Subject: self-driving floor scrubber for our rental fleet

We rent cleaning machines to supermarkets, clinics and schools. Our customers can't find night staff, so we need a compact autonomous floor scrubber. It has to collect loose litter, also along shelf bases, wash hard floors and take the dirty water up again, in straight lanes and in turns. We would take 1,500 a year.

It works in narrow aisles and travels in our vans. While it drives itself it must stay within 700 mm length, 700 mm width and 900 mm height with everything on it, and weigh no more than 80 kg without water. The washed width should be at least 330 mm. It carries 21 kg of clean water and runs 3 hours on a charge at a mean of 250 W; our charging rooms are set up for 25.6 V lithium packs. Dirty water must go into a floor gully without anyone lifting a tank.

It should travel at 0.8 m/s or more, climb a 1:12 ramp when full, and stay put there if the power fails. It must stop for people, shelves and stair edges. The emergency stop is to be a standard 22 mm panel device, as on our other machines.

Staff will also push it by hand, with their hands between 1.0 and 1.25 m above the floor. With the machine held still, the handle must take 190 N at the grip, and the structure that carries it 300 N rearward. Cleaners must be able to change the worn scrubbing tool without tools. Everything low down lives in water and mild detergent.

We can pay about 9,000 euros a machine, which should leave you some 5,500 for parts and labour. You are sheet-metal machine builders without a stamping press, and you buy in your plastics, so tooling has to pay for itself within 4,500 machines.

The designer's answer:

**What a full machine asks**

At the mass limit the machine weighs 80 + 21 = 101 kg, or 990 N. A 1:12 ramp then pulls it back with 82 N, and rolling resistance adds about 15 N. Three hours at 250 W need 750 Wh. The 190 N on the raised handle turns out to be the hardest load on the frame, so the upper structure is sized by a push and not by the water.

**Fitting a wet machine into 700 mm**

The side brushes come first, then a caster, the scrubbing deck, two drive wheels and, under the tail, the squeegee. Both tanks stand above the waist. A disc brush is the usual choice for scrubbing. But between the caster's sweep and the squeegee there are 383 mm, and a 330 mm disc leaves 53 mm of that for the squeegee's arm, spring and lift. It also throws litter aside. A roller of 86 mm diameter and 366 mm length takes a quarter of that length and throws litter back into a tray. Two side brushes feed it, and reach about 40 mm outside the bumper along shelf bases.

**A deck that rises level**

On a single arm of 99 mm, a 28 mm lift would tip the litter tray by 16 degrees. Four links of that length, two on each side, keep the deck level. They stand 8 degrees one way in work and 8 the other way when raised. A pull-only actuator of 300 N lifts the deck; in work the deck rests on the floor by its own weight, which I estimate at 70 N. Two small wheels bear once the bristles have given 2 mm, and they can be set 4 mm higher as the bristles wear.

At a friction of 0.4 the roller needs at most 70 x 0.4 x 0.043 = 1.2 N m. A 150 W motor with a 15 to 60 tooth belt gives 1.8 N m at 750 rpm. The idler end comes off with one hand nut, and the roller pulls out through a 90 mm opening.

**Drying the floor behind the axle**

The rear blade reaches 18 mm past the roller on each side. A swinging squeegee behind the drive axle would trail to the inside of a turn, away from the wet edge, so this one only lifts and rolls. The controller therefore shuts the water and lifts the deck some 320 mm before a tight turn.

A spring of 190 N stands 53 mm behind the arm's pivot, with the blades at 180 mm: 190 x 53 / 180 = 56 N, and the arm's weight adds a little. Fully raised, the spring asks 117 N of the 300 N actuator, plus that weight. The beam rolls 2 degrees either way, and its knobs sit in open slots so that it pulls free when it snags.

**Driving, and holding on a ramp**

Gearmotors with chains would need room between the wheels, which the squeegee's arm and the pump fill, and more assembly. Bought hub motors of 150 W need neither. Two of 4 N m on 86.5 mm radius push 92 N continuously and 277 N at peak, so a ramp at the full mass limit takes slightly more than the rating for a short time. Spring-applied brakes of 8 N m each hold 185 N against 82 N. With half the machine's weight on one wheel, 29 mm outside its clamp, the flatted 16 mm shaft sees about 40 MPa. The caster is rated for 80 kg.

**A handle that unfolds, and where its load goes**

A fixed handle with its grip above 1.0 m breaks the 900 mm limit. This one lies round the screen and swings 130 degrees up and back, which brings the grip to about 1,130 mm. Two 7 mm index pins lock it. The push of 190 N at 510 mm gives 97 N m. Shared by two pins that engage 31.5 mm from the pivot, that is 1.5 kN each and about 200 MPa of bending in a hardened pin.

From there the load runs through an 8 mm aluminium cross bar and a folded steel spine to the waist plate and uprights. The push acts 774 mm from the spine's foot: 147 N m, against 101 N m from the 300 N pull at the bar. The spine's side feet reach under the waste tank to the uprights' own screws. The fresh tank, tied to the bulkhead and the waist plate, braces the head.

**Tanks as bodywork**

A separate rear cover of 3 mm with a 3 mm gap would cost nearly a litre along the flanks, and one more large mould. So the waste tank is the rear body. It has 5 mm walls and ribs against the suction. Both tanks are rotomoulded in HDPE, whose tools cost less than those for blow moulding. The waste tank stays in place, drains by a hose and is rinsed through a hatch.

**Making it without a press**

Frame parts are laser-cut and folded, mostly from 3 mm S355, with clinch nuts for most screws that end in sheet. A cast base would need a large die. The deck's side plates, the squeegee's arm and the links are stainless. The deck hood and axle blocks are sawn from extrusions, which carry their profile for free. Only the squeegee beam, with its curved air chamber, is a gravity die casting. The large covers are moulded with 3 mm walls and draft, and the handle's two shells are glass-filled nylon. One lug serves in four places and one pivot bracket on both sides.

**Power, sensing, leads and hoses**

A 25.6 V, 30 Ah pack holds 768 Wh. The 22 mm stop button has two contacts, each with its own relay in series; either cuts the drives, and the brakes fall in. A lidar looks out of the waist slot. Four depth cameras, five sonar pairs, four drop sensors and a sprung bumper add to it.

Pump, valve, tap and filter hang under the chassis, away from the boards. Nineteen jets wet the roller with 0.4 l/min. The main harness rises behind the lidar, and leads to the moving deck and actuators hang in loops.

**Putting it together, and opening it again**

The chassis gets its axle blocks, caster, brush motors, bumper and actuators first. The deck is built on the bench and pinned in, followed by the squeegee arm and the hub motors. Uprights, boards and lower covers come next, then the waist plate, spine, tanks and face, and last the handle, battery, squeegee and side brushes. The nose panel gives access to the fuses, one rear door to the battery and another to the wheel driver.

**Check against the brief**

- **Size:** met. It is about 637 mm long over brushes and hoses, 624 mm wide over the turning side brushes and 810 mm high with the handle folded, against 700, 700 and 900 mm.
- **Mass:** to be weighed. My sum of the pieces, which the specification follows, is 69 kg, or 72 kg with the larger pack that the run time needs. Both are under 80 kg, but the safety-rated sensors still come on top.
- **Washed width:** met, 362 mm of bristles against 330 mm.
- **Litter along shelves:** to be tested. The side brushes' short hubs cock on their shafts, so the tufts take the bumps. If the hubs also stick as the tufts wear, they must be made longer than their 14 mm. Whether the roller throws loose litter over the tray's lip needs the same test.
- **Water:** met, 21 kg in a 22 litre tank. At full flow it lasts 52 minutes, so on a 3-hour run the controller pulses the pump, which is on for 29% of the time. The waste tank reports full at 19 litres, so it may have to be emptied before the clean water is used up. Whether that extra stop suits you is still to be asked; if not, the tank must grow by 2 litres.
- **Run time and voltage:** 25.6 V is met; the 3 hours are missed. 768 / 250 = 3.07 h drains the pack almost completely and leaves no reserve for ageing: with a fifth lost, 2.5 h remain. A 40 Ah pack must replace it: with a fifth lost to ageing, 0.8 x 40 x 25.6 = 819 Wh remain. It adds some 3 kg, and room for it has to be found.
- **Emptying:** met for a well-filled tank, by the drain hose. The hose is about 460 mm long and starts 406 mm above the floor, so the machine must stand right at the gully. The outlet lies above the tank's floor and drains the rest as a siphon; a nearly empty tank must first be topped up with rinsing water to start it.
- **Washing and drying in lanes and turns:** to be tested in straight lanes, which have 18 mm of cover. Missed in tight turns: the deck is up there, so that floor is not washed, and it stays dry only if the controller's timing is right. The route therefore crosses each turning place again in a straight lane with the deck down; whether the narrowest aisles leave room for that has to be tried. The raised suction hose also bends tighter than I would like; its route or the hose itself must change until the bend keeps to the hose maker's smallest radius.
- **Speed and ramp:** met, 1.0 m/s at 110 rpm against 0.8 m/s. The ramp is climbed with deck and squeegee raised, which takes 97 N of the 277 N at peak, and the brakes hold 185 N against 82 N.
- **Stopping for people, shelves and stairs:** missed. I estimate that the bumper's 10 mm of travel stops the full machine from 0.24 m/s at best, without any delay, so the other sensors must slow it first, and none of them is safety-rated. Safety-rated sensors must watch for people and edges and open both stop relays themselves, without the navigation computer. Their range, fit and cost have to be worked out.
- **Emergency stop:** met, 22.3 mm panel hole.
- **Grip height:** met, about 1,130 mm, between 1.0 and 1.25 m.
- **190 N and 300 N:** to be tested. I estimate a peak of 240 MPa in the frame, against a yield of 355.
- **Tool-free change of the scrubbing tool:** met, one hand nut.
- **Water and detergent:** to be tested. The low parts are stainless, brass, plastic or rubber, or coated, plated or anodised metal. Detergent would pit bare aluminium, and water would rust bare steel. So the deck's bearing housings, pulleys and hand nut and both lifts are anodised, with the housings' bearing and seal seats sized for the layer. The shafts of the side brushes and the roller motor are stainless, and the hub motors' shafts and brakes and the side brushes' gearmotors are zinc-plated. The hub motors with their brakes, the roller motor, the lifts and the bumper's switches have no specified sealing yet; their protection class must be fixed before they are ordered.
- **Cost:** not costed. Quotes and assembly times must show before release that parts and labour stay near 5,500 euros, and that all moulds pay for themselves within 4,500 machines. Folded sheet, rotomoulded tanks, the tank as bodywork, bought hub motors and shared parts serve it. Threading the face and console harnesses by hand works against it, as do the larger pack and the safety-rated sensors.

The model that follows has neither the 40 Ah pack nor the safety-rated sensors. Both, the extra lanes in the route and the wider bend of the suction hose must be in before I release a machine to you.

design.py (build123d, millimetres) builds the pieces and their assembly, and ends with product, the parts list, where each made piece names the folder of its shop programs. Its other words: bodies: what moves as one, the first standing still; joins: how the copies of a body hold; joints: a tree, each at 0 in the pose drawn; stops: copies that meet at the end of a range; loops: pins that close a linkage; couples: gears, screws, belts and cables; followers: pushed along until they touch; rolls: how it runs on the floor; springs: their two ends; order: each copy with the way it comes from, and how far; show: about six seconds of the product at work; along: threaded on before the wire is fixed; carries: the load of its use; yearly: how many are made in a year; spec: the ratings, loads, sizes and flows of such a product; drives: what moves each axis; tools: tool points with their payload; harnesses: wires and cables with their ends, holds and runs, cut to length. Part 1 of 5:

FILE: design.py
"""Compact autonomous floor scrubber. It drives toward -x; the origin is on the floor under the middle of the drive axle."""
import math
from functools import cache

from build123d import *


CUT, KEEP = Mode.SUBTRACT, Mode.INTERSECT
SIDES = (-1, 1)  # left, right
UP, DOWN, FORE, AFT, LEFT, RIGHT = (0, 0, 1), (0, 0, -1), (-1, 0, 0), (1, 0, 0), (0, -1, 0), (0, 1, 0)
FAR = 600
WALL, TANK_WALL, VACUUM_WALL, SHEET = 3, 4, 5, 3
DRAFT = math.tan(math.radians(1))

# Skin of the base
NOSE, NOSE_R, CORNER_X, CORNER_R, BASE_HALF, TAIL = -474, 520, -400, 85, 260, 102
BUMPER_Z, BUMPER_END, BUMPER_LEAD = (40, 180), -304, 18  # it leads the sensor band and the folded handle by more than its travel
BAND_Z = (184, 237)
SKIRT_Z, HOOD_Z, CREASE_Z, SLOT_Z = 152, 239, 290, (305, 358)
# Skin of the body
BELT_FRONT, BELT_HALF, BELT_R = -418, 258, 42
STRIP_Z, STRIP_END, STRIP_WIDE, BAR_HALF, BAR_TOP = (384, 396), 62, 6, 68, 406
BODY_Z, BODY_HALF, SEAM_X = (397, 720), (256, 215), -157
FACE_X, FACE_LEAN = -414, 1
EYE_Y, EYE_H, DOT_PITCH, DOT_D = 85, 135, 12, 9
EYE_ROWS = (5, 7, 9, 9, 9, 9, 9, 9, 7, 5)
SONAR_PITCH, SONAR_D, FACE_SONAR = 40, 24, (118, 285)
BAND_SONAR_Z, SIDE_SONAR_X = 209, -314
LID_Z, LID_X, LID_HALF = (720.2, 740), (-408, 4), 190
SCREEN_AT, SCREEN_SLOPE, SCREEN_SIZE = (-275, 0, 784), 13, (145, 232)
BRIDGE_Z, CONSOLE_X, PANEL_HALF, PANEL_TOP = 725, (8, 136), 139, 757
SHOULDER_Y, SHOULDER_HALF, POD_Y = 185, 45, (231, 285)
PIVOT, HANDLE_RISE, HANDLE_HALF, HANDLE_SWING = (72, 0, 761), 3, 20, 130
LID_HINGE, LID_SWING, HINGE_STOP = (-421, 0, 730), 75, 7.5
BUTTON_X, STOP_Y, POWER_Y, START_Y = 66, 0, 75, -56
BUTTONS = [(BUTTON_X, v) for v in (STOP_Y, POWER_Y, START_Y)]
# Running gear
WHEEL_R, WHEEL_Y, AXLE_D, AXLE_FLAT, AXLE_END, CAP_D, CAP_BEAD = 86.5, (211, 257), 16, 6.5, 145, 122, 1.3
BRUSH_X, BRUSH_Y, BRUSH_R, TUFTS = -391, 218, 92, 10
GEARMOTOR_Z, BRUSH_TILT, BRUSH_DROP, BRUSH_HUB, BRUSH_FLOAT, SPRING_SEAT = 71, 3, 66, (28, 42), (-7, 4), -6
BRUSH_SHAFT, BRUSH_SPRING = BRUSH_DROP - BRUSH_HUB[0] - BRUSH_FLOAT[0], BRUSH_DROP - BRUSH_HUB[1] + SPRING_SEAT
ROLLER, ROLLER_HALF, IDLER_TILT, HOUSING_BOLT_R = (-181, 43), 183, -11, 24
GAUGE_X, GAUGE_R, DECK_Y, HAND_NUT, DOWEL = -265, 28, (-231, 195), (-168, 101), (-141, 80)
BITE = 2  # bristles and blades give this much under their tool's weight before its wheels bear
GAUGE_Z = GAUGE_R + BITE
WEAR, WASHER = 4, 1.6  # the wheels are set higher in their slots as bristles and blades wear
# Frame
CHASSIS_Z, WAIST_Z, APRON_X = 186, 385, -410
UNDER_Z = CHASSIS_Z - SHEET
BLOCK_Y, BLOCK_HALF, BLOCK_BOLTS = 179, 26, [(x, y) for x in (-17, 17) for y in (-14, 14)]
CASTER_X, CASTER_Z, CASTER_R, CASTER_TRAIL = -350, 128, 50, 32
UPRIGHT_X, UPRIGHT_Y, UPRIGHT_BOLTS, TOE_X = (-130, 74), 205, (-112, -26, 60), -295
BULKHEAD_X, SPINE_X, SPINE_FRONT, SPINE_HALF, RECESS_X, REAR_TAB_X = -350, 88, 30, 122, 14, 97.3
SPINE_FOOT_X, SPINE_TAB_Y, SPINE_BOLTS, HEAD_BOLTS = (4, 80), (74, 108), [(69, 92), (22, 135), (66, 135)], [(x, UPRIGHT_Y - 16) for x in UPRIGHT_BOLTS]
DOORS, NOSE_END, NOSE_STUDS = {"battery": (7.5, 224.5), "service": (-188.5, -51.5)}, -376, [(-410, -160), (-435.5, 0), (-410, 160)]
CORNER_CENTRE, CORNER_SCREW_Z, BAND_SCREW = (-335.8, 175), 207, (-247, 220)
GUIDES, GUIDE_X, BUMPER_TRAVEL = [(y, z) for y in (-95, 95) for z in (120, 160)], -430.4, 10
BUMP_SWITCHES, BUMP_STOPS, CORNER_STOPS, BUMP_PAD_X = [(-125, 140), (125, 140)], [(-40, 140), (40, 140)], [(-130, 118), (130, 118)], -428
DROP_TAB_X, DROP_HALF, DROP_DEEP, DROP_HIGH, DROP_BOLTS, DROP_LEAN = 78, 8, 13, 36, (16, 28), 20
DROPS = [((x, s * y, z), way) for x, y, z, way in ((APRON_X, 68, 106, FORE), (DROP_TAB_X, 236, 138, AFT)) for s in SIDES]
# Deck and squeegee
HOOD_TOP, MOTOR_Z, MOTOR_BOLTS, BELT_TAKE_UP = 94, 124.5, [(19, 0), (0, 19), (-19, 0), (0, -19)], 1
HOUSING_DOWEL_R = 22
PULLEY_Y, PULLEY_WIDE, PULLEY_D, PULLEY_TEETH, COVER_Y = 218, 17, (56.5, 13.6), (60, 15), 248
HOOD_PORTS, SPRAY, SPRAY_FEED_Y, GALLERY_Z = [(-237, 62), (-237, 88), (-122, 87)], (-222, 82), -104.5, 74
JETS = range(-171, 172, 19)  # round jets, which need no room to spread, feed the bristles from end to end
TRAY_DRAINS, TRAY_X, TRAY_Z, TRAY_HALF, TRAY_PIP = range(-128, 129, 64), (-128, -88), (12, 84), 180, (-104, 0)
LINK_X, LINK_Z, LINK_DROP, LINK_Y = (-134, -36), (116, 144), 14, 153
LINK_LENGTH = math.hypot(LINK_X[1] - LINK_X[0], LINK_DROP)
LINK_ANGLE = math.degrees(math.asin(LINK_DROP / LINK_LENGTH))
ACTUATOR_LENGTH, LIFT_RANGE, MAST_HALF = 160, (-12, 28), 18.5  # from end switch to end switch; the raised deck stays 2 under the chassis
SQUEEGEE_X, SQUEEGEE_R, SQUEEGEE_ARC, BEAM_HALF, BEAM_Z = 135, 420, 27.5, 15, (20, 50)
SQUEEGEE_CENTRE, STRAP_ANGLES, STRAP_Z, BLADE, STRAP = (SQUEEGEE_X - SQUEEGEE_R, 0), (-24, -10, 10, 24), 33, 3, 1.5
BLADE_TOP, NOTCH_ANGLES = 44, range(-21, 22, 7)
ARM_PIVOT, ARM_HALF, ARM_TOP, SUPPORT_X, KNOBS = (-45, 75), 60.4, 53, 60, [(133, -40), (133, 40)]
HANGER_HALF, PITCH_SET = 54, 3  # the arm's pins are set in slots, which tilts the blades 1.6 degrees either way
ROCKER_X, ROCKER_Z, ROCKER_STOP_Y, ROCKER_SWING, ROCKER_BLOCK = 105, 66, 28.5, 2, (24.7, 72, 25)
PRESS_AT, PRESS_SPRING, SEAT_FLOOR = (8, 0), (40, 3.5), 3
PRESS_Z = (ARM_TOP + SEAT_FLOOR, UNDER_Z - SEAT_FLOOR)
LIFT_PINS = {"deck": (ROLLER[0], LINK_Z[1]), "squeegee": (SUPPORT_X, ARM_TOP + LINK_Z[1] - HOOD_TOP)}
LIFT_SET = {"deck": 0, "squeegee": 4}  # the squeegee's actuator hangs lower, so that the suction hose stays clear of the tail
CASE_PINS = {tool: (x, z + ACTUATOR_LENGTH - LIFT_SET[tool]) for tool, (x, z) in LIFT_PINS.items()}
LIFT_ENDS = {tool: [end - LIFT_SET[tool] for end in LIFT_RANGE] for tool in LIFT_PINS}
# Water, air and electrics
BATTERY, CHARGE_PORT = (-223, 97, 31, 204, CHASSIS_Z, 284), (117.5, 215)
MAIN_BOARD, MAIN_BOARD_AT, MAIN_HOLES = (190, 140), (-205, -130, 196), [(-90, -65), (-90, 65)]
BOARD_GUIDES = [(MAIN_BOARD_AT[0] + x, MAIN_BOARD_AT[1] + s * (MAIN_BOARD[1] / 2 + 1.35)) for x in (0, 88) for s in SIDES]
EYE_BOARD, EYE_HOLES, EYE_X = (124, 132), [(u, v) for u in (-54, 54) for v in (-58, 58)], -403
EYE_Z, CAMERAS, FACE_SONAR_Z, SONAR_BOLTS, SONAR_STAND = BODY_Z[0] + EYE_H, {657: 15, 427: 35}, BODY_Z[0] + FACE_SONAR[1], (-26, 26), 40
FILL_D, FRESH_FILL, WASTE_FILL, FRESH_TOP, OUTLET, TANK_BOLTS = 110, (-250, 0), (-78, 0), 708, (-205, 52), [(-95, 625), (95, 625)]
FLANK_Y, FLANK_BOLT, FLANK_TAB = 216, (-215, 414), 14
ROOF_BOLTS, WASTE_BOLTS, INSERT_FLANGE, TANK_SPACER, LEVEL_SENSOR = [(-200, -150), (-200, 150)], [(-76, 465), (76, 465)], 4.85, 65, (0, 407)
PUMP, FILTER_Y, TAP_Y, SPOUT_Y, VALVE_Z, FEED_WINDOW, FEED_WAY = (67, 125, 150), 90, 54, -14, 118, (-30, 17), (-17, 17)  # all wet parts hang under the chassis
BLOWER, INLET, DRAIN, FLOAT, HOSE_CLIP = (55, 645), (-62, 672), (0, 432), (-15, 620), (80, 520)
PIPE_D, FLOAT_D, GROMMET_WALL, HATCH_SIZE, WELL_D, SOCKET_X = 32, 16, 4, (116, 280, 40), 132, 2
BALL_D, BALL_AT = 38, (-24, 52, -24)
CUFF_D = 0.94 * PIPE_D
RISER, LIDAR_X, DUCT_Z, CURB_Z = (-188, -26), -345, SLOT_Z[1] + WALL + 4, SLOT_Z[1] + WALL + 10
SCUPPERS, SCUPPER_Y, SCUPPER_HALF = (-270, -190, -110, -30, 40), (237, 245), 26
TONGUE, FRICTION_Y, STOP_R, MAGNET_R, PIVOT_BOLTS, CROSS_BAR_Z = 10, SHOULDER_Y - 7, 22, 41, [(-32, -20), (32, -20)], BRIDGE_Z - SHEET - 8
HANDLE_BOSSES = [(x, s * y) for x, y in ((-508, 45), (-499, 140), (-462, 202), (-385, 221), (-310, 227), (-245, 201), (-182, 175), (-142, 169), (-104, 169)) for s in SIDES]
HUB_R, STOP_ANGLE, LATCH_D, LATCH_STROKE, LATCH_THREAD, PIVOT_BORE = 35, 215, 7, 7, 12, 14
TONGUE_BOLTS, LATCH_HOLE = (-88, -160), (LATCH_D + 0.5, LATCH_STROKE + 1)
POD_BOLTS, POD_SINK, POD_CAMERA, POD_WAY = [(68, 706), (120, 708), (120, 672)], 8.5, (57, 262, 730), (96, 692)
POD_BOSSES, POD_SEAT = {(27, 786): 90, (117, 779): 30, (100, 665): 270}, POD_Y[0] + SHEET  # each boss with the way of its rib
SPINE_WAYS = [(28, y) for y in (-98, -56, 98)]
CHASSIS_WAYS = [(58, -130), (58, -85), (-283, 62), (-328, -120), (-140, -36)]
DRIVER_SOCKETS, ROLLER_SOCKETS = {"left": (-14, -130), "right": (-14, -85), "supply": (-66, -130)}, [(-325, 130), (-355, 130)]
COMPUTER_PORTS, SCREEN_PORT, SCREEN_WAY, SWITCH_WAY = (499, 521, 543, 565), (-60, -100), (-372, 122), (19, -160)
PORT_KINDS, SOCKET_SIZES = {-1: ["Micro-Fit 2x2", "RJ45", "USB-A", "USB-A"], 1: ["USB-A"] * 4}, {"Micro-Fit 2x2": (7.2, 7.2), "RJ45": (11.9, 6.9), "USB-A": (12.5, 5.1)}
# Cable ties, each through two slots or on a mount: the piece, the place on it, the side of the bundle, its direction and its diameter
TIES = {
    "right wheel": ("Chassis", (36, 26, UNDER_Z), DOWN, LEFT, 7),
    "lifts": ("Chassis", (-100, -40, CHASSIS_Z), UP, RIGHT, 4),
    "battery": ("Chassis", (-243, 5, CHASSIS_Z), UP, RIGHT, 9),
    "roller": ("Chassis", (-275, 0, CHASSIS_Z), UP, RIGHT, 4),
    "water": ("Chassis", (-85, 70, UNDER_Z), DOWN, AFT, 4),
    "spray": ("Chassis", (-85, 100, UNDER_Z), DOWN, FORE, 8),
    "feed duct": ("Waist tray", (-92, FEED_WINDOW[1], DUCT_Z), UP, AFT, 8),
    "sweepers": ("Chassis", (-290, -25, UNDER_Z), DOWN, RIGHT, 4),
    "right sweeper": ("Chassis", (-302, 110, UNDER_Z), DOWN, RIGHT, 4),
    "band": ("Chassis", (-345, -190, CHASSIS_Z), UP, FORE, 6),
    "band left": ("Chassis", (-388, -112, CHASSIS_Z), UP, RIGHT, 5),
    "band right": ("Chassis", (-388, 112, CHASSIS_Z), UP, RIGHT, 4),
    **{f"{side} drop {name}": (f"{side.title()} upright", (x, s * (UPRIGHT_Y + SHEET + 4), z), (0, s, 0), AFT, 3) for side, s in zip(("left", "right"), SIDES)
       for name, x, z in (("front", -200, 206), ("middle", -85, 209), ("rear", 30, 212))},
    "right drop": ("Chassis", (-335, 214, CHASSIS_Z), UP, AFT, 3),
    "face duct": ("Waist tray", (-272, -24, DUCT_Z), UP, FORE, 7),
    "lidar duct": ("Waist tray", (-275, -62, DUCT_Z), UP, FORE, 4),
    "console duct": ("Waist tray", (-55, -62, DUCT_Z), UP, AFT, 8),
    "face": ("Bulkhead", (BULKHEAD_X - SHEET, -80, 440), FORE, UP, 7),
    "face across": ("Bulkhead", (BULKHEAD_X - SHEET, 0, 612), FORE, RIGHT, 4),
    "face right": ("Bulkhead", (BULKHEAD_X - SHEET, 70, 612), FORE, RIGHT, 4),
    "screen": ("Bulkhead", (BULKHEAD_X - SHEET, 128, 640), FORE, UP, 3.5),
    "console low": ("Spine", (SPINE_X - SHEET, -45, 460), FORE, UP, 8),
    "console high": ("Spine", (SPINE_X - SHEET, -30, 580), FORE, UP, 6.5),
    **{f"{side} pod {name}": tie for side, s in zip(("left", "right"), SIDES) for name, tie in {
        "top": ("Cross bar", (84, s * 140, CROSS_BAR_Z - 4), DOWN, (0, -s, 0), 3),
        "spine": ("Spine", (SPINE_X - SHEET, s * 104, 560), FORE, DOWN, 3),
        "rear": ("Waist tray", (-70, s * 142, DUCT_Z), UP, FORE, 3),
        "front": ("Waist tray", (-312, s * 142, DUCT_Z), UP, FORE, 3)}.items()},
}


# ---- Features that many pieces share ----

def spot(axis, level, u, v):
    """A point of the sketch plane across that axis: (y, z) across x, (x, z) across y, (x, y) across z."""
    if isinstance(axis, Plane):
        return axis.from_local_coords((u, v, level))
    return Vector({"x": (level, u, v), "y": (u, level, v), "z": (u, v, level)}[axis])


def bends_of(corners):
    """Each corner (u, v, radius) with its radius and the directions to its two neighbours."""
    points = [Vector(c[0], c[1]) for c in corners]
    for k, p in enumerate(points):
        yield p, (*corners[k], 0)[2], (points[k - 1] - p).normalized(), (points[(k + 1) % len(points)] - p).normalized()


def sketch(axis, level, corners):
    """A closed outline of lines with rounded corners."""
    runs = []
    for p, r, a, b in bends_of(corners):
        half = math.acos(max(-1, min(1, a.dot(b)))) / 2
        run = [p + a * (r / math.tan(half)), p + (a + b).normalized() * (r / math.sin(half) - r), p + b * (r / math.tan(half))] if r else [p]
        runs.append([spot(axis, level, q.X, q.Y) for q in run])
    edges = []
    for run, following in zip(runs, runs[1:] + runs[:1]):
        if len(run) == 3:
            edges.append(Edge.make_three_point_arc(*run))
        if (following[0] - run[-1]).length > 1e-6:
            edges.append(Edge.make_line(run[-1], following[0]))
    return Face(Wire(edges))


def inset(corners, by):
    """The same outline, moved inward."""
    turn = math.copysign(1, sum(a[0] * b[1] - a[1] * b[0] for a, b in zip(corners, corners[1:] + corners[:1])))
    moved = []
    for p, r, a, b in bends_of(corners):
        sine = b.cross(a).Z * turn
        q = p + (a + b) * (by / sine)
        moved.append((q.X, q.Y, max(r - by * math.copysign(1, sine), 0.5) if r else 0))
    return moved


def both(half):
    """An outline from its half on the +v side."""
    return half + [(c[0], -c[1], *c[2:]) for c in half[::-1] if c[1]]


def across(half):
    """An outline from its half on the +u side."""
    return half + [(-c[0], *c[1:]) for c in half[::-1] if c[0]]


def rect(u0, u1, v0, v1, r=0):
    return [(u0, v0, r), (u1, v0, r), (u1, v1, r), (u0, v1, r)]


def pad(axis, start, end, corners, mode=Mode.ADD):
    """Extrudes an outline between two levels."""
    way = spot(axis, end, 0, 0) - spot(axis, start, 0, 0)
    extrude(sketch(axis, start, corners), amount=way.length, dir=way.normalized(), mode=mode)


def block(x0, x1, y0, y1, z0, z1, mode=Mode.ADD):
    pad("z", z0, z1, rect(x0, x1, y0, y1), mode)


def taper(axis, *levels, mode=Mode.ADD):
    """Lofts straight through (level, outline) pairs."""
    loft([sketch(axis, level, corners) for level, corners in levels], ruled=True, mode=mode)


def drafted(axis, start, end, corners, mode=Mode.ADD):
    """Extrudes an outline with the mould's draft."""
    taper(axis, (start, corners), (end, inset(corners, abs(end - start) * DRAFT)), mode=mode)


def rounds(axis, start, end, d, centres=((0, 0),), mode=Mode.ADD, end_d=None):
    """Round bosses or holes between two levels; conical with end_d."""
    way = spot(axis, end, 0, 0) - spot(axis, start, 0, 0)
    planes = [Plane(spot(axis, start, *c), z_dir=way) for c in centres]
    add([Solid.make_cone(d / 2, end_d / 2, way.length, p) if end_d else Solid.make_cylinder(d / 2, way.length, p) for p in planes], mode=mode)


def turned(corners, mode=Mode.ADD):
    """Revolves (radius, z) corners about z."""
    revolve(sketch("y", 0, corners), Axis.Z, mode=mode)


def folded(axis, start, end, line, t=SHEET):
    """Sheet with square bends of one thickness inside radius, along its middle line."""
    points = [Vector(*p) for p in line]
    normals = [Vector(-(b - a).Y, (b - a).X).normalized() for a, b in zip(points, points[1:])]
    faces = []
    for side in SIDES:
        moved = [(points[0] + normals[0] * (side * t / 2), 0)]
        moved += [(p + (m + n) * (side * t / 2), 1.5 * t - side * m.cross(n).Z * t / 2) for p, m, n in zip(points[1:], normals, normals[1:])]
        moved += [(points[-1] + normals[-1] * (side * t / 2), 0)]
        faces += [(p.X, p.Y, r) for p, r in moved][::side]
    pad(axis, start, end, faces)


def rim(part, axis, which=-1):
    """The edges of the last (or first) flat face along an axis."""
    return part.faces().filter_by(GeomType.PLANE).filter_by(lambda f: abs(f.normal_at().dot(axis.direction)) > 0.9).sort_by(axis)[which].outer_wire().edges()


def sharp(part):
    """The edges at which two faces meet at an angle."""
    beside = {}
    for face in part.faces():
        for edge in face.edges():
            beside.setdefault(edge, []).append(face.normal_at(edge @ 0.5))
    return [edge for edge, n in beside.items() if len(n) == 2 and n[0].dot(n[1]) < 0.95]


def at(point, way=UP, x=None):
    """The place of a piece whose z points that way."""
    return Plane(point, x_dir=x or (RIGHT if abs(Vector(way).X) > 0.999 else Vector(AFT) - Vector(way) * Vector(way).X), z_dir=way).location


def polar(centre, radius, degrees):
    return centre[0] + radius * math.cos(math.radians(degrees)), centre[1] + radius * math.sin(math.radians(degrees))


# ---- The skin: each body is given w inside its outer face ----

FACE = Plane((FACE_X, 0, BODY_Z[0]), x_dir=LEFT, z_dir=Vector(FORE).rotate(Axis.Y, FACE_LEAN))
SCREEN = Plane(Location(SCREEN_AT, (0, SCREEN_SLOPE, 0)))
HANDLE = Plane(Location(PIVOT, (0, HANDLE_RISE, 0)))
SWEEPER = Plane(Location((0, 0, GEARMOTOR_Z), (0, -BRUSH_TILT, 0)))  # nose down, so that only the leading tufts sweep
SWEEPERS = [Plane(Pos(BRUSH_X, s * BRUSH_Y, 0) * SWEEPER.location) for s in SIDES]
HANDLE_STOP, LATCH_WAY = polar((0, 0), STOP_R, STOP_ANGLE), spot("y", 0, *polar((0, 0), 1, HANDLE_RISE + HANDLE_SWING - 90))
LATCHES = [(PIVOT[0], s * SHOULDER_Y) for s in SIDES]
HATCH = rect(-HATCH_SIZE[0] / 2, HATCH_SIZE[0] / 2, -HATCH_SIZE[1] / 2, HATCH_SIZE[1] / 2, HATCH_SIZE[2])
BASE_PLAN = both([(NOSE, 0, NOSE_R), (CORNER_X, BASE_HALF, CORNER_R), (TAIL, BASE_HALF, 34)])
CREASE_PLAN = both([(-414, 0, 1800), (-399, 250, 50), (97, 250, 30)])
NECK_PLAN = both([(-262, 60, 30), (-160, 235, 12), (82, 235, 16)])
BELT_PLAN = rect(BELT_FRONT, TAIL, -BELT_HALF, BELT_HALF, BELT_R)
HANDLE_PLAN = both([(-534, 0, 900), (-516, 238, 105), (-277, 254, 50), (-190, 197, 40), (-68, 197, 16), (-68, 153, 16), (-196, 153, 40), (-288, 204, 50), (-478, 190, 66), (-490, 0, 800)])
POD_ROOT = [(6, 797, 12), (118, 805, 26), (139, 765, 20), (131, 735, 20), (137, 652, 26), (78.5, 652, 16)]
POD_TIP = [(42, 782, 5), (102, 786, 12), (111, 769, 12), (104, 743, 24), (112, 676, 8), (95, 676, 8)]
POD_FRONT_X, POD_FRONT_LEAN = -402, 8


@cache
def base_skin(w=0):
    """Hood, flanks with their wheel flares, and the neck behind the lidar slot."""
    low = SKIRT_Z - 4 - w
    with BuildPart() as p:
        taper("z", (low, inset(BASE_PLAN, w)), (HOOD_Z + 3 - w / 3, inset(BASE_PLAN, 2 + w * 1.1)), (CREASE_Z - w / 3, inset(CREASE_PLAN, w * 1.05)), (SLOT_Z[0] - w, inset(CREASE_PLAN, 9 + w * 0.6)))
        fillet(rim(p, Axis.Z), 8 - w)
        taper("z", (low, inset(rect(-190, 86, -266, 266, 30), w)), (212 - w / 5, inset(rect(-120, 76, -264, 264, 30), w)), (240 - w / 5, inset(rect(-40, 48, -254, 254, 30), w)))
        drafted("z", SLOT_Z[0] - 8, SLOT_Z[1] - w, inset(NECK_PLAN, w))
    return p.part


@cache
def band_skin(w=0):
    with BuildPart() as p:
        drafted("z", BAND_Z[0] - w, BAND_Z[1] - w, inset(BASE_PLAN, w - w * DRAFT - 1))
        fillet(rim(p, Axis.Z), 4 - w)
    return p.part


@cache
def bumper_skin(w=0):
    """The apron, with a stepped pod over each side brush."""
    low, plan = BUMPER_Z[0] - 10 - w, both([(-429 - BUMPER_LEAD, 266, 58), (-200, 273)])
    with BuildPart() as pods:
        taper("z", *[(z, inset(plan, by + w)) for z, by in ((low - 5, 0), (76 - w / 3, 0), (85 - w / 3, 5), (146 - w / 3, 6), (172 - w / 3, 30))])
        fillet([e for e in sharp(pods) if 70 < (e @ 0.5).Z < 150 and (e @ 0.5).X < -240], 10)
    with BuildPart() as p:
        drafted("z", low, BUMPER_Z[1] + 20 + w, inset(both([(NOSE - BUMPER_LEAD, 0, NOSE_R), (CORNER_X - BUMPER_LEAD + 2, 258, CORNER_R), (-250 + w * 2, 262)]), w))
        add(pods.part)
    return p.part


@cache
def belt_skin(w=0):
    with BuildPart() as p:
        taper("z", (SLOT_Z[1] + w, inset(BELT_PLAN, 4 + w)), (STRIP_Z[1] + w, inset(BELT_PLAN, w)))
        fillet(rim(p, Axis.Z, 0), 7 - w)
    return p.part


def flanks(w):
    """The front view of the body, whose sides lean in."""
    lean = (BODY_HALF[0] - BODY_HALF[1]) / (BODY_Z[1] - BODY_Z[0])
    return across([(BODY_HALF[0] + 30 * lean - w, BODY_Z[0] - 30), (BODY_HALF[1] - 30 * lean - w, BODY_Z[1] + 30)])


@cache
def front_skin(w=0):
    """The head with its bevelled corners, and a raised cheek on each side."""
    z0, z1 = BODY_Z[0] - w, BODY_Z[1] - w
    x0, x1 = (FACE_X - 0.2 + (z - BODY_Z[0]) * math.tan(math.radians(FACE_LEAN)) for z in (z0, z1))
    with BuildPart() as cheeks:
        pad("y", -FAR, FAR, inset([(-394, 380), (-366, 716, 62), (-80, 716), (-80, 380)], w))
        pad("x", -FAR, FAR, flanks(w), KEEP)
        fillet([e for e in sharp(cheeks) if abs((e @ 0.5).Y) > 100 and (e @ 0.5).X < -100 and (e @ 0.5).Z > 400], 14 - w)
        block(-FAR, -120, -FAR, FAR, z0, 800, KEEP)
    with BuildPart() as p:
        taper("z", (z0, inset(both([(x0, 226, 24), (x0 + 26, 250, 24), (-100, 250)]), w)), (z1, inset(both([(x1, 168, 16), (x1 + 39, 204, 30), (-100, 204)]), w)))
        pad(FACE, -w, 20, rect(-FAR, FAR, -FAR, FAR), CUT)
        add(cheeks.part)
    return p.part


def tank_ribs(w):
    """Grooves that stiffen the front wall and the wall with the ports against the suction."""
    ribs = [(-160, -132, rect(y - 27, y + 27, 418, 698, 25)) for y in range(-160, 161, 80)] + [(18, 0, rect(-95, 95, z - 21, z + 21, 19)) for z in (512, 568)]
    for mouth, floor, outline in ribs:
        way = math.copysign(w, floor - mouth)
        taper("x", (mouth + way, inset(outline, -0.6 * w)), (floor + way, inset(outline, 0.53 * abs(floor - mouth) - 0.6 * w)), mode=CUT)


@cache
def waste_skin(w=0):
    """The rear half of the body is the waste tank itself. Its foot"""
    with BuildPart() as p:
        pad("y", -FAR, FAR, inset([(SEAM_X + 1, BODY_Z[0]), (SEAM_X + 4, BODY_Z[1]), (60, BODY_Z[1], 76), (94, BODY_Z[0])], w))
        pad("x", -FAR, FAR, flanks(w), KEEP)
        taper("z", (380, inset(rect(16, 200, -126, 126, 16), -w)), (740, inset(rect(12, 200, -130, 130, 20), -w)), mode=CUT)
        fillet(sharp(p), 10 - w)
        tank_ribs(w)
        fillet([e for e in sharp(p) if -140 < (e @ 0.5).X < 4], 4 + w)
        fillet(sharp(p), 8 - w)
        foot = rect(-138, -2, -178, 178, 36)
        taper("z", (BODY_Z[0] - 12 + w, inset(foot, 14 + w * 0.4)), (BODY_Z[0] + w, inset(foot, w * 0.4)))
    return p.part


@cache
def lid_skin(w=0):
    """A low cover from which the screen's pod rises."""
    low, lean = LID_Z[1] - 8, math.tan(math.radians(POD_FRONT_LEAN))
    with BuildPart() as pod:
        taper("z", (low, inset(both([(POD_FRONT_X, 176, 56), (-100, 176, 56)]), w)), (low + 90, inset(both([(POD_FRONT_X, 176, 56), (-100, 176, 56)]), w + 90 * lean)))
        pad(SCREEN, -w, 200, rect(-FAR, FAR, -FAR, FAR), CUT)
        fillet(rim(pod, Axis.Z), 8 - w)
    with BuildPart() as p:
        drafted("z", LID_Z[0] - w, LID_Z[1] - w, inset(both([(LID_X[0], LID_HALF, 56), (LID_X[1], LID_HALF, 30)]), w))
        fillet(rim(p, Axis.Z), 5 - w)
        add(pod.part)
    return p.part


@cache
def handle_skin(w=0):
    """The upper half of the loop, about its pivot."""
    with BuildPart() as p:
        drafted("z", -w, HANDLE_HALF - w, inset(HANDLE_PLAN, w))
        fillet(rim(p, Axis.Z), 13 - w)
    return p.part


@cache
def shoulder_skin(w=0):
    x0, x1 = CONSOLE_X
    with BuildPart() as p:
        pad("y", -FAR, FAR, inset([(x0 - 1, 700), (x0 + 2, 793, 18), (65, 806, 130), (x1 - 1.3, 802, 36), (x1 + 0.5, 700)], w))
        pad("x", -FAR, FAR, across([(SHOULDER_HALF + 0.5 - w, 690), (SHOULDER_HALF - 1.7 - w, 815)]), KEEP)
        fillet([e for e in sharp(p) if (e @ 0.5).Z > 710], 8 - w)
        block(-FAR, FAR, -FAR, FAR, 600, BRIDGE_Z - w, CUT)
    return p.part


@cache
def pod_skin(w=0):
    """The right camera pod."""
    with BuildPart() as p:
        taper("y", (POD_Y[0] - w, inset(POD_ROOT, w - 0.2)), (POD_Y[0] + 6 - w / 3, inset(POD_ROOT, w)), (POD_Y[1] - w, inset(POD_TIP, w * 0.65)))
        fillet(rim(p, Axis.Y), 6 - w)
    return p.part


@cache
def panel_skin(w=0):
    x0, x1 = CONSOLE_X
    with BuildPart() as p:
        pad("y", -FAR, FAR, inset([(x0 + 2, 700), (x0 + 8, PANEL_TOP), (x1 - 0.5, PANEL_TOP, 13), (x1 + 0.5, 700)], w))
        pad("x", -FAR, FAR, across([(PANEL_HALF + 0.6 - w, 690), (PANEL_HALF - 1.6 - w, 815)]), KEEP)
        fillet([e for e in sharp(p) if (e @ 0.5).Z > 710], 5 - w)
        block(-FAR, FAR, -FAR, FAR, 600, BRIDGE_Z - w, CUT)
    return p.part


# ---- Screws: each group has its size, and for each screw the seat of its head and the way the head faces ----

def seats(axis, level, way, centres):
    return [(spot(axis, level, *c), Vector(way)) for c in centres]


def radial(centre, radius, degrees, z, outward=1):
    return Vector(*polar(centre, radius, degrees), z), Vector(*polar((0, 0), outward, degrees))


def paired(*centres):
    return [(x, s * y) for s in SIDES for x, y in centres]


HOUSING_BOLTS = [polar(ROLLER, HOUSING_BOLT_R, IDLER_TILT + a) for a in (0, 180)]
HOUSING_DOWELS = [polar(ROLLER, HOUSING_DOWEL_R, IDLER_TILT + a) for a in (90, 270)]
COVER_EARS, BELT_BOSSES = [(-220, 112), (-142, 112), (-221, 28)], paired((-385, 195), (-72, 222))
POD_FRONT = Plane((POD_FRONT_X, 0, LID_Z[1] - 8), x_dir=LEFT, z_dir=Vector(FORE).rotate(Axis.Y, POD_FRONT_LEAN))
STRAP_FACE = BEAM_HALF + BLADE + STRAP
CLEVIS_Y, LUG_BOLTS = (-9, 8), (15, 27)
CLEVIS_BOLTS = [y + s * v for y, s in zip(CLEVIS_Y, SIDES) for v in LUG_BOLTS]
SCREWS = {
    "blocks": ("M6x16", seats("z", CHASSIS_Z, UP, paired(*[(x, BLOCK_Y + y) for x, y in BLOCK_BOLTS]))),
    "axle caps": ("M8x20", seats("z", WHEEL_R - AXLE_FLAT - 6, DOWN, paired(*[(x, BLOCK_Y + y) for x, y in BLOCK_BOLTS]))),
    "caster": ("M6x10", seats("z", CASTER_Z - 3, DOWN, paired((CASTER_X - 38, 32), (CASTER_X + 38, 32)))),
    "caster bracket": ("M6x16", seats("z", CHASSIS_Z + SHEET, UP, paired((CASTER_X - 33, 68), (CASTER_X + 33, 68)))),
    "brush brackets": ("M5x8", seats("z", CHASSIS_Z, UP, paired((BRUSH_X, BRUSH_Y - 51), (BRUSH_X, BRUSH_Y - 66)))),
    "gearmotors": ("M3x8", [seat for plane in SWEEPERS for seat in seats(plane, -SHEET, -plane.z_dir, paired((0, 14)))]),
    "brushes": ("M4x10", [seat for plane in SWEEPERS for seat in seats(plane, -BRUSH_SHAFT - 1, -plane.z_dir, [(0, 0)])]),
    "drop sensors": ("M3x16", [(Vector(foot) + Vector(way) * DROP_DEEP + Vector(0, 0, z), Vector(way)) for foot, way in DROPS for z in DROP_BOLTS]),
    "hanger": ("M6x10", seats("z", UNDER_Z - SHEET, DOWN, [(ARM_PIVOT[0], -32), (ARM_PIVOT[0], 16)])),
    "masts": ("M5x8", seats("z", CHASSIS_Z + SHEET, UP, [(x + u, -40) for x, _ in LIFT_PINS.values() for u in (-8, 8)])),
    "battery rail": ("M5x8", seats("z", CHASSIS_Z + SHEET, UP, [(-115, 12), (-75, 12)])),
    "dock": ("M4x8", seats("z", CHASSIS_Z + 3, UP, [(-258, 105), (-258, 150)])),
    "pump": ("M4x8", seats("z", UNDER_Z - 3, DOWN, [(PUMP[0] - 55, PUMP[1] - 26), (PUMP[0] - 27, PUMP[1] - 26)])),
    "wheel driver": ("M4x8", seats("z", CHASSIS_Z + 3, UP, [(-90, -148), (-90, -68), (12, -148), (12, -68)])),
    "roller driver": ("M4x8", seats("z", CHASSIS_Z + 3, UP, [(-340, 96), (-340, 196)])),
    "main board": ("3x6", seats("z", MAIN_BOARD_AT[2] + 1.6, UP, [(MAIN_BOARD_AT[0] + x, MAIN_BOARD_AT[1] + y) for x, y in MAIN_HOLES])),
    "upright feet": ("M6x10", seats("z", CHASSIS_Z + SHEET, UP, paired(*[(x, UPRIGHT_Y + 20) for x in (TOE_X + 15, *UPRIGHT_BOLTS)]))),
    "upright heads": ("M6x10", seats("z", WAIST_Z, UP, paired(HEAD_BOLTS[0]))),
    "lidar": ("M3x8", seats("z", SLOT_Z[0] - WALL - SHEET, DOWN, [polar((LIDAR_X, 0), 27, a) for a in (60, 180, 300)])),
    "nose": ("M4x8", seats("z", SLOT_Z[0], UP, paired((-385, 34)))),
    "base top": ("M4x8", seats("z", SLOT_Z[0], UP, paired((-313, 34)))),
    "base tail": ("M4x10", seats("x", 100.85, AFT, [(-210, 205), (-25, 205)])),
    **{f"{door} door": ("M5x8", seats("x", REAR_TAB_X + 2, AFT, [(y0 + 9, 205), (y1 - 9, 205)])) for door, (y0, y1) in DOORS.items()},
    "band corners": ("M4x10", [radial((CORNER_CENTRE[0], s * CORNER_CENTRE[1]), CORNER_R + 0.7, s * 135, CORNER_SCREW_Z) for s in SIDES]),
    "band sides": ("M4x10", [(spot("y", s * (BASE_HALF + 0.45), *BAND_SCREW), Vector(0, s, 0)) for s in SIDES]),
    "left plate": ("M4x12", seats("y", DECK_Y[0] - SHEET, LEFT, HOOD_PORTS)),
    "right plate": ("M4x12", seats("y", DECK_Y[1] + SHEET, RIGHT, HOOD_PORTS)),
    "idler housing": ("M6x16", seats("y", DECK_Y[0] - 2 * SHEET - 2, LEFT, HOUSING_BOLTS)),
    "drive housing": ("M6x16", seats("y", DECK_Y[1], LEFT, HOUSING_BOLTS)),
    "roller motor": ("M4x8", seats("y", DECK_Y[1] + SHEET, RIGHT, [(ROLLER[0] + u, MOTOR_Z + v) for u, v in MOTOR_BOLTS])),
    "belt cover": ("M4x8", seats("y", DECK_Y[1] + SHEET + 2.5, RIGHT, COVER_EARS)),
    "deck lugs": ("M5x8", seats("z", HOOD_TOP + SHEET, UP, paired(*[(LINK_X[0], LINK_Y + v) for v in LUG_BOLTS]) + [(ROLLER[0], y) for y in CLEVIS_BOLTS])),
    "cradle": ("M4x8", seats("z", HOOD_TOP + 2, UP, paired((-120, 60)))),
    "arm lug": ("M5x8", seats("z", ARM_TOP + SHEET, UP, [(SUPPORT_X, y) for y in CLEVIS_BOLTS])),
    "rocker block": ("M5x30", seats("z", ARM_TOP + ROCKER_BLOCK[2], UP, paired((ROCKER_X - 12.5, 16)))),
    "lower seat": ("M5x8", seats("z", PRESS_Z[0], UP, [PRESS_AT])),
    "upper seat": ("M5x8", seats("z", PRESS_Z[1], DOWN, [PRESS_AT])),
    "front strap": ("M4x10", [radial(SQUEEGEE_CENTRE, SQUEEGEE_R - STRAP_FACE + 0.02, a, STRAP_Z, -1) for a in STRAP_ANGLES]),
    "rear strap": ("M4x10", [radial(SQUEEGEE_CENTRE, SQUEEGEE_R + STRAP_FACE, a, STRAP_Z) for a in STRAP_ANGLES]),
    "belt tray": ("4.2x13", seats("z", WAIST_Z, UP, BELT_BOSSES)),
    "spine": ("M6x10", seats("z", WAIST_Z + SHEET, UP, paired(*SPINE_BOLTS))),
    "spine feet": ("M6x16", seats("z", WAIST_Z + SHEET, UP, paired(*HEAD_BOLTS[1:]))),
    "blower": ("M4x8", seats("x", SPINE_X + SHEET, AFT, [polar(BLOWER, 38, a) for a in (90, 210, 330)])),
    "blower plate": ("M4x8", seats("x", SPINE_X + SHEET, AFT, [polar(BLOWER, 63, a) for a in (45, 135, 225, 315)])),
    "elbows": ("M4x8", seats("x", SPINE_X + 3, AFT, [(y + s * 27, z) for y, z in (INLET, DRAIN) for s in SIDES])),
    "hose clip": ("M4x8", seats("x", SPINE_X + 3, AFT, [(HOSE_CLIP[0] + s * 26, HOSE_CLIP[1]) for s in SIDES])),
    "bulkhead": ("M6x10", seats("z", WAIST_Z + SHEET, UP, paired((-372, 160)))),
    "fresh tank": ("M6x10", seats("x", BULKHEAD_X - SHEET, FORE, TANK_BOLTS)),
    "tank flanks": ("M6x10", [(spot("y", s * (FLANK_Y + INSERT_FLANGE + SHEET), *FLANK_BOLT), Vector(0, s, 0)) for s in SIDES]),
    "waste tank": ("M6x10", seats("x", SPINE_X, AFT, WASTE_BOLTS)),
    "computer": ("M4x8", seats("x", BULKHEAD_X - SHEET - 3, FORE, [(0, EYE_Z + s * 55) for s in SIDES])),
    "cameras": ("M3x8", seats("x", BULKHEAD_X, AFT, [(s * 22.5, z) for z in CAMERAS for s in SIDES])),
    "face sonars": ("M3x8", seats("x", BULKHEAD_X, AFT, [(s * FACE_SONAR[0] + u, FACE_SONAR_Z) for s in SIDES for u in SONAR_BOLTS])),
    "eyes": ("M3x6", seats("x", EYE_X - 1.6, FORE, [(s * EYE_Y + u, EYE_Z + v) for s in SIDES for u, v in EYE_HOLES])),
    "front shell": ("M4x8", seats("z", BODY_Z[1], UP, paired((-378, 85)))),
    "roof": ("M6x16", seats("z", BODY_Z[1], UP, ROOF_BOLTS)),
    "hinge": ("M4x12", seats("z", BODY_Z[1] + 2.5, UP, paired((-383, 50)))),
    "lid": ("M4x8", seats(POD_FRONT, 0, POD_FRONT.z_dir, [(u, v) for u in (-34, 0, 34) for v in (16, 50)])),
    "bridge": ("M6x20", seats("z", BRIDGE_Z, UP, paired((106, 30), (106, 92), (42, 105)))),
    "pivot brackets": ("M6x16", seats("z", BRIDGE_Z + 4, UP, paired(*[(PIVOT[0] + u, FRICTION_Y + v) for u, v in PIVOT_BOLTS]))),
    "handle stops": ("M8x16", [(Vector(PIVOT) + spot("y", s * FRICTION_Y, *HANDLE_STOP), Vector(0, s, 0)) for s in SIDES]),
    "tongues": ("M5x12", seats(HANDLE, -16, -HANDLE.z_dir, paired(*[(x, SHOULDER_Y) for x in TONGUE_BOLTS]))),
    "handle": ("4.2x13", seats(HANDLE, -3, -HANDLE.z_dir, HANDLE_BOSSES)),
    "panel": ("M4x10", seats("x", CONSOLE_X[1] - 0.08, AFT, [(s * 61, 737) for s in SIDES])),
    "shoulders": ("M4x10", seats("x", CONSOLE_X[1] - 0.08, AFT, [(s * SHOULDER_Y + y, 737) for s in SIDES for y in (-18, 18)])),
    "left pod": ("M5x8", seats("y", -POD_Y[0] + SHEET, RIGHT, POD_BOLTS)),
    "right pod": ("M5x8", seats("y", POD_Y[0] - SHEET, LEFT, POD_BOLTS)),
    "link pins": ("8x6", [(Vector(x, s * (LINK_Y - 6), z + rise), Vector(0, -s, 0)) for x, rise in zip(LINK_X, (0, LINK_DROP)) for s in SIDES for z in LINK_Z]),
    "arm pins": ("8x6", [(spot("y", s * (HANGER_HALF + WASHER + 6), *ARM_PIVOT), Vector(0, s, 0)) for s in SIDES]),
    "rod pins": ("8x20", seats("y", -12, LEFT, LIFT_PINS.values())),
    "wheel pins": ("8x16", [(Vector(x, y + s * (16 + WASHER), GAUGE_Z), Vector(0, s, 0)) for x, y, s in ((GAUGE_X, DECK_Y[0] - SHEET, -1), (GAUGE_X, DECK_Y[1] + SHEET, 1), (SUPPORT_X, -ARM_HALF, -1), (SUPPORT_X, ARM_HALF, 1))]),
    "guides": ("8x25", seats("x", GUIDE_X + 25, AFT, GUIDES)),
    "rocker pin": ("8x25", seats("x", ROCKER_X - 25, FORE, [(0, ROCKER_Z)])),
    "case pins": ("8x40", seats("y", MAST_HALF + SHEET, RIGHT, CASE_PINS.values())),
}
CLEARANCE = {"M3": 3.4, "M4": 4.5, "M5": 5.5, "M6": 6.6, "M8": 9, "4.2": 4.5}
# Screws that end in metal have a locking patch. In 3 mm sheet, those of M4 to M6 run in hardened clinch nuts on its far side
CLINCH = {"M4": (5.4, 7.9, 2), "M5": (6.4, 8.7, 2), "M6": (8.7, 11, 4)}  # hole, body, height
NUTTED = {
    "Chassis-1": "hanger, upper seat, masts, battery rail, dock, pump, wheel driver, roller driver, upright feet, base tail, battery door, service door, band corners, band sides",
    "Caster bracket-1": "caster, caster bracket",
    "Lidar bracket-1": "nose, base top",
    **dict.fromkeys(("Left brush bracket-1", "Right brush bracket-1"), "brush brackets"),
    **dict.fromkeys(("Left upright-1", "Right upright-1"), "upright heads, spine feet"),
    "Right plate-1": "belt cover",
    "Squeegee arm-1": "arm lug, rocker block, lower seat",
    "Waist plate-1": "spine, bulkhead",
    "Spine-1": "blower plate, elbows, hose clip, bridge",
    "Bulkhead-1": "computer, front shell, hinge",
    "Bridge-1": "panel, shoulders",
    "Left pod plate-1": "left pod",
    "Right pod plate-1": "right pod",
}
# From head to nut, where that is not two sheets
GRIPS = {"rocker block": ROCKER_BLOCK[2] + SHEET, "caster bracket": 9, "spine feet": 9, "base tail": 6.55, "battery door": 5, "service door": 5, "band corners": 6.6, "band sides": 6.25, "belt cover": 5.5, "hinge": 8.5, "bridge": 14, "panel": 6.22, "shoulders": 6.22}


def holes(groups, tapped=False, deeper=0):
    """Clearance or tapped holes along the screws of these groups."""
    tools = []
    for group in groups.split(", "):
        size, places = SCREWS[group]
        thread, length = size.split("x")
        d = float(thread[1:]) if tapped else CLEARANCE[thread]
        tools += [Solid.make_cylinder(d / 2, float(length) + 1 + deeper, Plane(seat + way, z_dir=-way)) for seat, way in places]
    add(tools, mode=CUT)


@cache
def clinch_nuts():
    """Name, thread, sheet, seat and facing of each; a left and a right sheet share their group's nuts."""
    nuts = []
    for group, (size, places) in SCREWS.items():
        thread, sheets = size[:2], [sheet for sheet, groups in NUTTED.items() if group in groups.split(", ")]
        for k, (seat, way) in enumerate(places if sheets else ()):
            number = 1 + sum(nut[1] == thread for nut in nuts)
            nuts.append((f"Clinch nut {thread}-{number}", thread, sheets[k * len(sheets) // len(places)], seat - way * GRIPS.get(group, 2 * SHEET), -way))
    return nuts


def nut_holes(copy):
    add([Solid.make_cylinder(CLINCH[thread][0] / 2, SHEET + 2, Plane(seat + way, z_dir=-way)) for _, thread, sheet, seat, way in clinch_nuts() if sheet == copy], mode=CUT)


def nut_places(size):
    return [at(seat, way) for _, thread, _, seat, way in clinch_nuts() if thread == size]


def screw_places(size):
    return [at(seat, way) for kind, places in SCREWS.values() if kind == size for seat, way in places]


def screws(*groups):
    """The names of the copies in these groups."""
    names, count = {}, {}
    for group, (size, places) in SCREWS.items():
        first = count.get(size, 0)
        count[size] = first + len(places)
        kind = {"M": "Screw", "3": "Thumb screw", "4": "Tapping screw", "8": "Shoulder screw"}[size[0]]
        names[group] = [f"{kind} {size}-{k + 1}" for k in range(first, count[size])]
    return [name for group in groups for name in names[group]]


# ---- Covers ----

SKIRT_LINE = [(-FAR, 100), (-FAR, HOOD_Z), (-190, HOOD_Z, 6), (-162, 194, 6), (-60, 194, 100), (34, 188, 70), (72, SKIRT_Z, 8), (200, SKIRT_Z), (200, 100)]
HATCHES = [[(y0 - 4.5, 100), (y0 - 1.5, 286, 3), (y1 + 1.5, 286, 3), (y1 + 4.5, 100)] for y0, y1 in DOORS.values()]
NOSE_PANEL = across([(236, HOOD_Z), (145, 310)])
BAND_END = [(-200, 250), (-156, 180), (200, 180), (200, 250)]
STRIP_LEDGE = [(-FAR, STRIP_Z[0]), (STRIP_END + 1, STRIP_Z[0]), (STRIP_END + 3, 410), (-FAR, 410)]
POD_WINDOW = rect(-46.2, 46.2, -10.2, 10.2)
HINGE_NOTCH = across([(61, 710), (60, 732, 2)])
LID_RIB, LID_GUSSET_Y = (-363, 780), 45
FINGER_NOTCH = [(-94, 710), (-90, 732, 6), (-34, 732, 6), (-30, 710)]
FLANK_RIBS, TOE_Y, TOE_Z, DAM_X = range(-325, -174, 50), (241.5, 250.8), 373, -325
TRAY_MOUTH = [(-140, 36), (-122, 36), (-98, 90), (-142, 90)]


def shell(skin, bosses=None):
    """A skin hollowed to the wall; what bosses() takes from the room stays as plastic."""
    with BuildPart(mode=Mode.PRIVATE) as room:
        add(skin(WALL))
        if bosses:
            bosses()
    add(skin(0))
    add(room.part, mode=CUT)

def neck_windows():
    """Ways for the uprights, the main harness and the feed hose. The harness rises beside the main board, over which the neck is a closed roof"""
    uprights = [rect(UPRIGHT_X[0] - 2, UPRIGHT_X[1] + 2, s * (UPRIGHT_Y - 31), s * (UPRIGHT_Y + 5), 2) for s in SIDES]
    return uprights + [rect(x - u, x + u, y - v, y + v, 16) for (x, y), u, v in ((RISER, 38, 22), (FEED_WINDOW, 22, 22))]


def base_openings(mode=Mode.ADD):
    pad("y", -FAR, FAR, SKIRT_LINE, mode)
    pad("x", -FAR, NOSE_END + 0.5, inset(NOSE_PANEL, -0.5), mode)
    for hatch in HATCHES:
        pad("x", 85, 200, hatch, mode)


def make_base_cover():
    with BuildPart() as p:
        shell(base_skin)
        base_openings(CUT)
        for window in neck_windows():
            pad("z", SLOT_Z[1] - 5, SLOT_Z[1] + 1, window, CUT)
        rounds("z", SLOT_Z[0] - 5, SLOT_Z[0] + 1, 73, [(LIDAR_X, 0)], CUT)
        holes("base top, base tail")
    return p.part


def make_nose_panel():
    """Comes off for the fuses, which stand at the main board's front edge."""
    with BuildPart() as ribs:
        for x, y in NOSE_STUDS:
            taper("z", (HOOD_Z, rect(x - 22, x - 2.8, y - 0.8, y + 0.8)), (CREASE_Z, rect(x - 22, x - 1.9, y - 1.7, y + 1.7)))
        add(base_skin(WALL / 2), mode=KEEP)
    with BuildPart() as p:
        shell(base_skin)
        pad("x", -FAR, NOSE_END, NOSE_PANEL, KEEP)
        add(ribs.part)
        rounds("z", SLOT_Z[0] - 5, SLOT_Z[0] + 1, 73, [(LIDAR_X, 0)], CUT)
        holes("nose")
    return p.part


def make_sensor_band():
    with BuildPart() as p:
        shell(band_skin)
        pad("z", BAND_Z[1] - 4, BAND_Z[1] + 1, inset(BASE_PLAN, 22), CUT)
        rounds("z", BAND_Z[1], HOOD_Z + 5, 5, NOSE_STUDS, end_d=4.7)
        pad("y", -FAR, FAR, BAND_END, CUT)
        rounds("x", -470, -440, SONAR_D, [(s * SONAR_PITCH / 2, BAND_SONAR_Z) for s in SIDES], CUT)
        rounds("y", -FAR, FAR, SONAR_D, [(SIDE_SONAR_X + s * SONAR_PITCH / 2, BAND_SONAR_Z) for s in SIDES], CUT)
        holes("band corners, band sides")
    return p.part


def make_bumper():
    """A ledge closes its top as far as the sensor band. Guide bosses, stops and switch pads inside"""
    posts = ((GUIDE_X, 14, 6.6, GUIDES), (APRON_X - BUMPER_TRAVEL, 11, 7.6, BUMP_STOPS + CORNER_STOPS))
    with BuildPart() as ledge:
        pad("y", -FAR, FAR, [(-480, BUMPER_Z[1] - 4), (-380, BUMPER_Z[1] - 2.6), (-380, 200), (-480, 200)])
        pad("z", 170, 201, both([(NOSE + 2, 0, NOSE_R), (CORNER_X + 2, BASE_HALF), (0, BASE_HALF)]), CUT)
        pad("z", 170, 201, both([(-430, 130), (-405, 260), (0, 260)]), CUT)
    with BuildPart() as cores:
        for end, _, bore, centres in posts:
            rounds("x", end, end - 60, bore, centres, end_d=bore - 1.4)
        add(bumper_skin(WALL + 0.2), mode=KEEP)

    def bosses():
        for end, d, _, centres in posts:
            rounds("x", end, end - 60, d, centres, CUT, d + 1.4)
        rounds("x", BUMP_PAD_X, BUMP_PAD_X - 30, 4, BUMP_SWITCHES, CUT, 4.8)
        add(ledge.part, mode=CUT)

    with BuildPart() as p:
        shell(bumper_skin, bosses)
        pad("y", -FAR, FAR, [(-480, BUMPER_Z[0] + 1), (BUMPER_END - 12, BUMPER_Z[0] - 1, 6), (BUMPER_END, BUMPER_Z[1] + 1, 4), (-480, BUMPER_Z[1] - 1)], KEEP)
        add(cores.part, mode=CUT)
        rounds("x", GUIDE_X, GUIDE_X - 9, 7, GUIDES, CUT)
    return p.part


def make_waist_tray():
    """The ring under the body: the lidar slot's ceiling, and the duct of the upper harness.
    Its scuppers pass a filling hose's 10 litres a minute to the outside at a third of the curbs' height"""
    def bosses():
        rounds("z", WAIST_Z - SHEET, SLOT_Z[1], 8.4, BELT_BOSSES, CUT, 9)
        for window in neck_windows():
            drafted("z", SLOT_Z[1], CURB_Z, inset(window, -2.2), CUT)

    with BuildPart() as p:
        shell(belt_skin, bosses)
        pad("y", -FAR, FAR, STRIP_LEDGE, CUT)
        rounds("z", WAIST_Z, SLOT_Z[1] + 2.2, 3.5, BELT_BOSSES, CUT, 3)
        for window in neck_windows():
            drafted("z", CURB_Z + 1, SLOT_Z[1] - 1, inset(window, -0.3), CUT)
        for x, s in paired(*[(x, 1) for x in SCUPPERS]):
            pad("z", SLOT_Z[1] - 1, DUCT_Z, rect(x - SCUPPER_HALF, x + SCUPPER_HALF, s * SCUPPER_Y[0], s * SCUPPER_Y[1], 3), CUT)
    return p.part


EYE_DOTS = [((k - (n - 1) / 2) * DOT_PITCH, (row - 4.5) * DOT_PITCH) for row, n in enumerate(EYE_ROWS) for k in range(n) if not (k == 4 and row in (4, 5))]
FACE_SONARS = [(s * FACE_SONAR[0] + k * SONAR_PITCH / 2, FACE_SONAR[1]) for s in SIDES for k in SIDES]
EYE_PLATE = across([(34, -63, 4), (57, -40, 4), (57, 40, 4), (34, 63, 4)])
CAMERA_RECESS = across([(76, 233, 12), (60, 288, 12)])
LOW_WINDOW = rect(-50, 50, 15, 45, 4)


def face_openings(mode=Mode.ADD):
    """Both cameras, the status bar, the sonars, and a cell for each of the eyes' dots."""
    deep = -WALL - 0.5
    for outline in (inset(CAMERA_RECESS, -4), LOW_WINDOW, rect(-BAR_HALF - 2, BAR_HALF + 2, -5, 10)):
        taper(FACE, (deep, outline), (1, inset(outline, -0.15)), mode=mode)
    rounds(FACE, deep, 1, SONAR_D + 2, FACE_SONARS, mode, SONAR_D + 2.3)
    rounds(FACE, deep, 1, DOT_D + 0.4, [(s * EYE_Y + u, EYE_H + v) for s in SIDES for u, v in EYE_DOTS], mode, DOT_D + 0.7)


def front_casing():
    """The roof is screwed to the bulkhead and to the fresh tank. The toes of the flanks' ribs stand between waist plate and light strip"""
    def rib(x, s, z, y):
        grow = (z - TOE_Z) * DRAFT * 0.55
        return z, rect(x - 0.8 - grow, x + 0.8 + grow, s * (TOE_Y[0] - grow), s * (y + grow))

    def bosses():
        rounds("z", FRESH_TOP + INSERT_FLANGE, BODY_Z[1], 12, ROOF_BOLTS, CUT, 12.3)
        for x, s in paired(*[(x, 1) for x in FLANK_RIBS]):
            taper("z", rib(x, s, TOE_Z, 260), rib(x, s, 510, 260), mode=CUT)

    with BuildPart() as p:
        shell(front_skin, bosses)
        for x, s in paired(*[(x, 1) for x in FLANK_RIBS]):
            taper("z", rib(x, s, TOE_Z, TOE_Y[1]), rib(x, s, BODY_Z[0], TOE_Y[1]))
        drafted("z", BODY_Z[1] - 1, BODY_Z[1] + 8, rect(DAM_X - 1, DAM_X + 1, -180, 180, 0.8))  # keeps spills from the front of the roof
        rounds("z", BODY_Z[1] - 1, BODY_Z[1] + 8, 5.6, [(DAM_X, 0)], end_d=5.3)  # gate
        pad("y", -FAR, FAR, [(SEAM_X - 0.5, 380), (SEAM_X - 4, 740), (0, 740), (0, 380)], CUT)
        rounds("z", BODY_Z[1] - 5, BODY_Z[1] + 1, WELL_D, [FRESH_FILL], CUT)
        rounds("z", BODY_Z[1] - 5, BODY_Z[1] + 1, 32, [SCREEN_WAY], CUT)  # screen cable
        holes("front shell, hinge, roof")
    return p.part
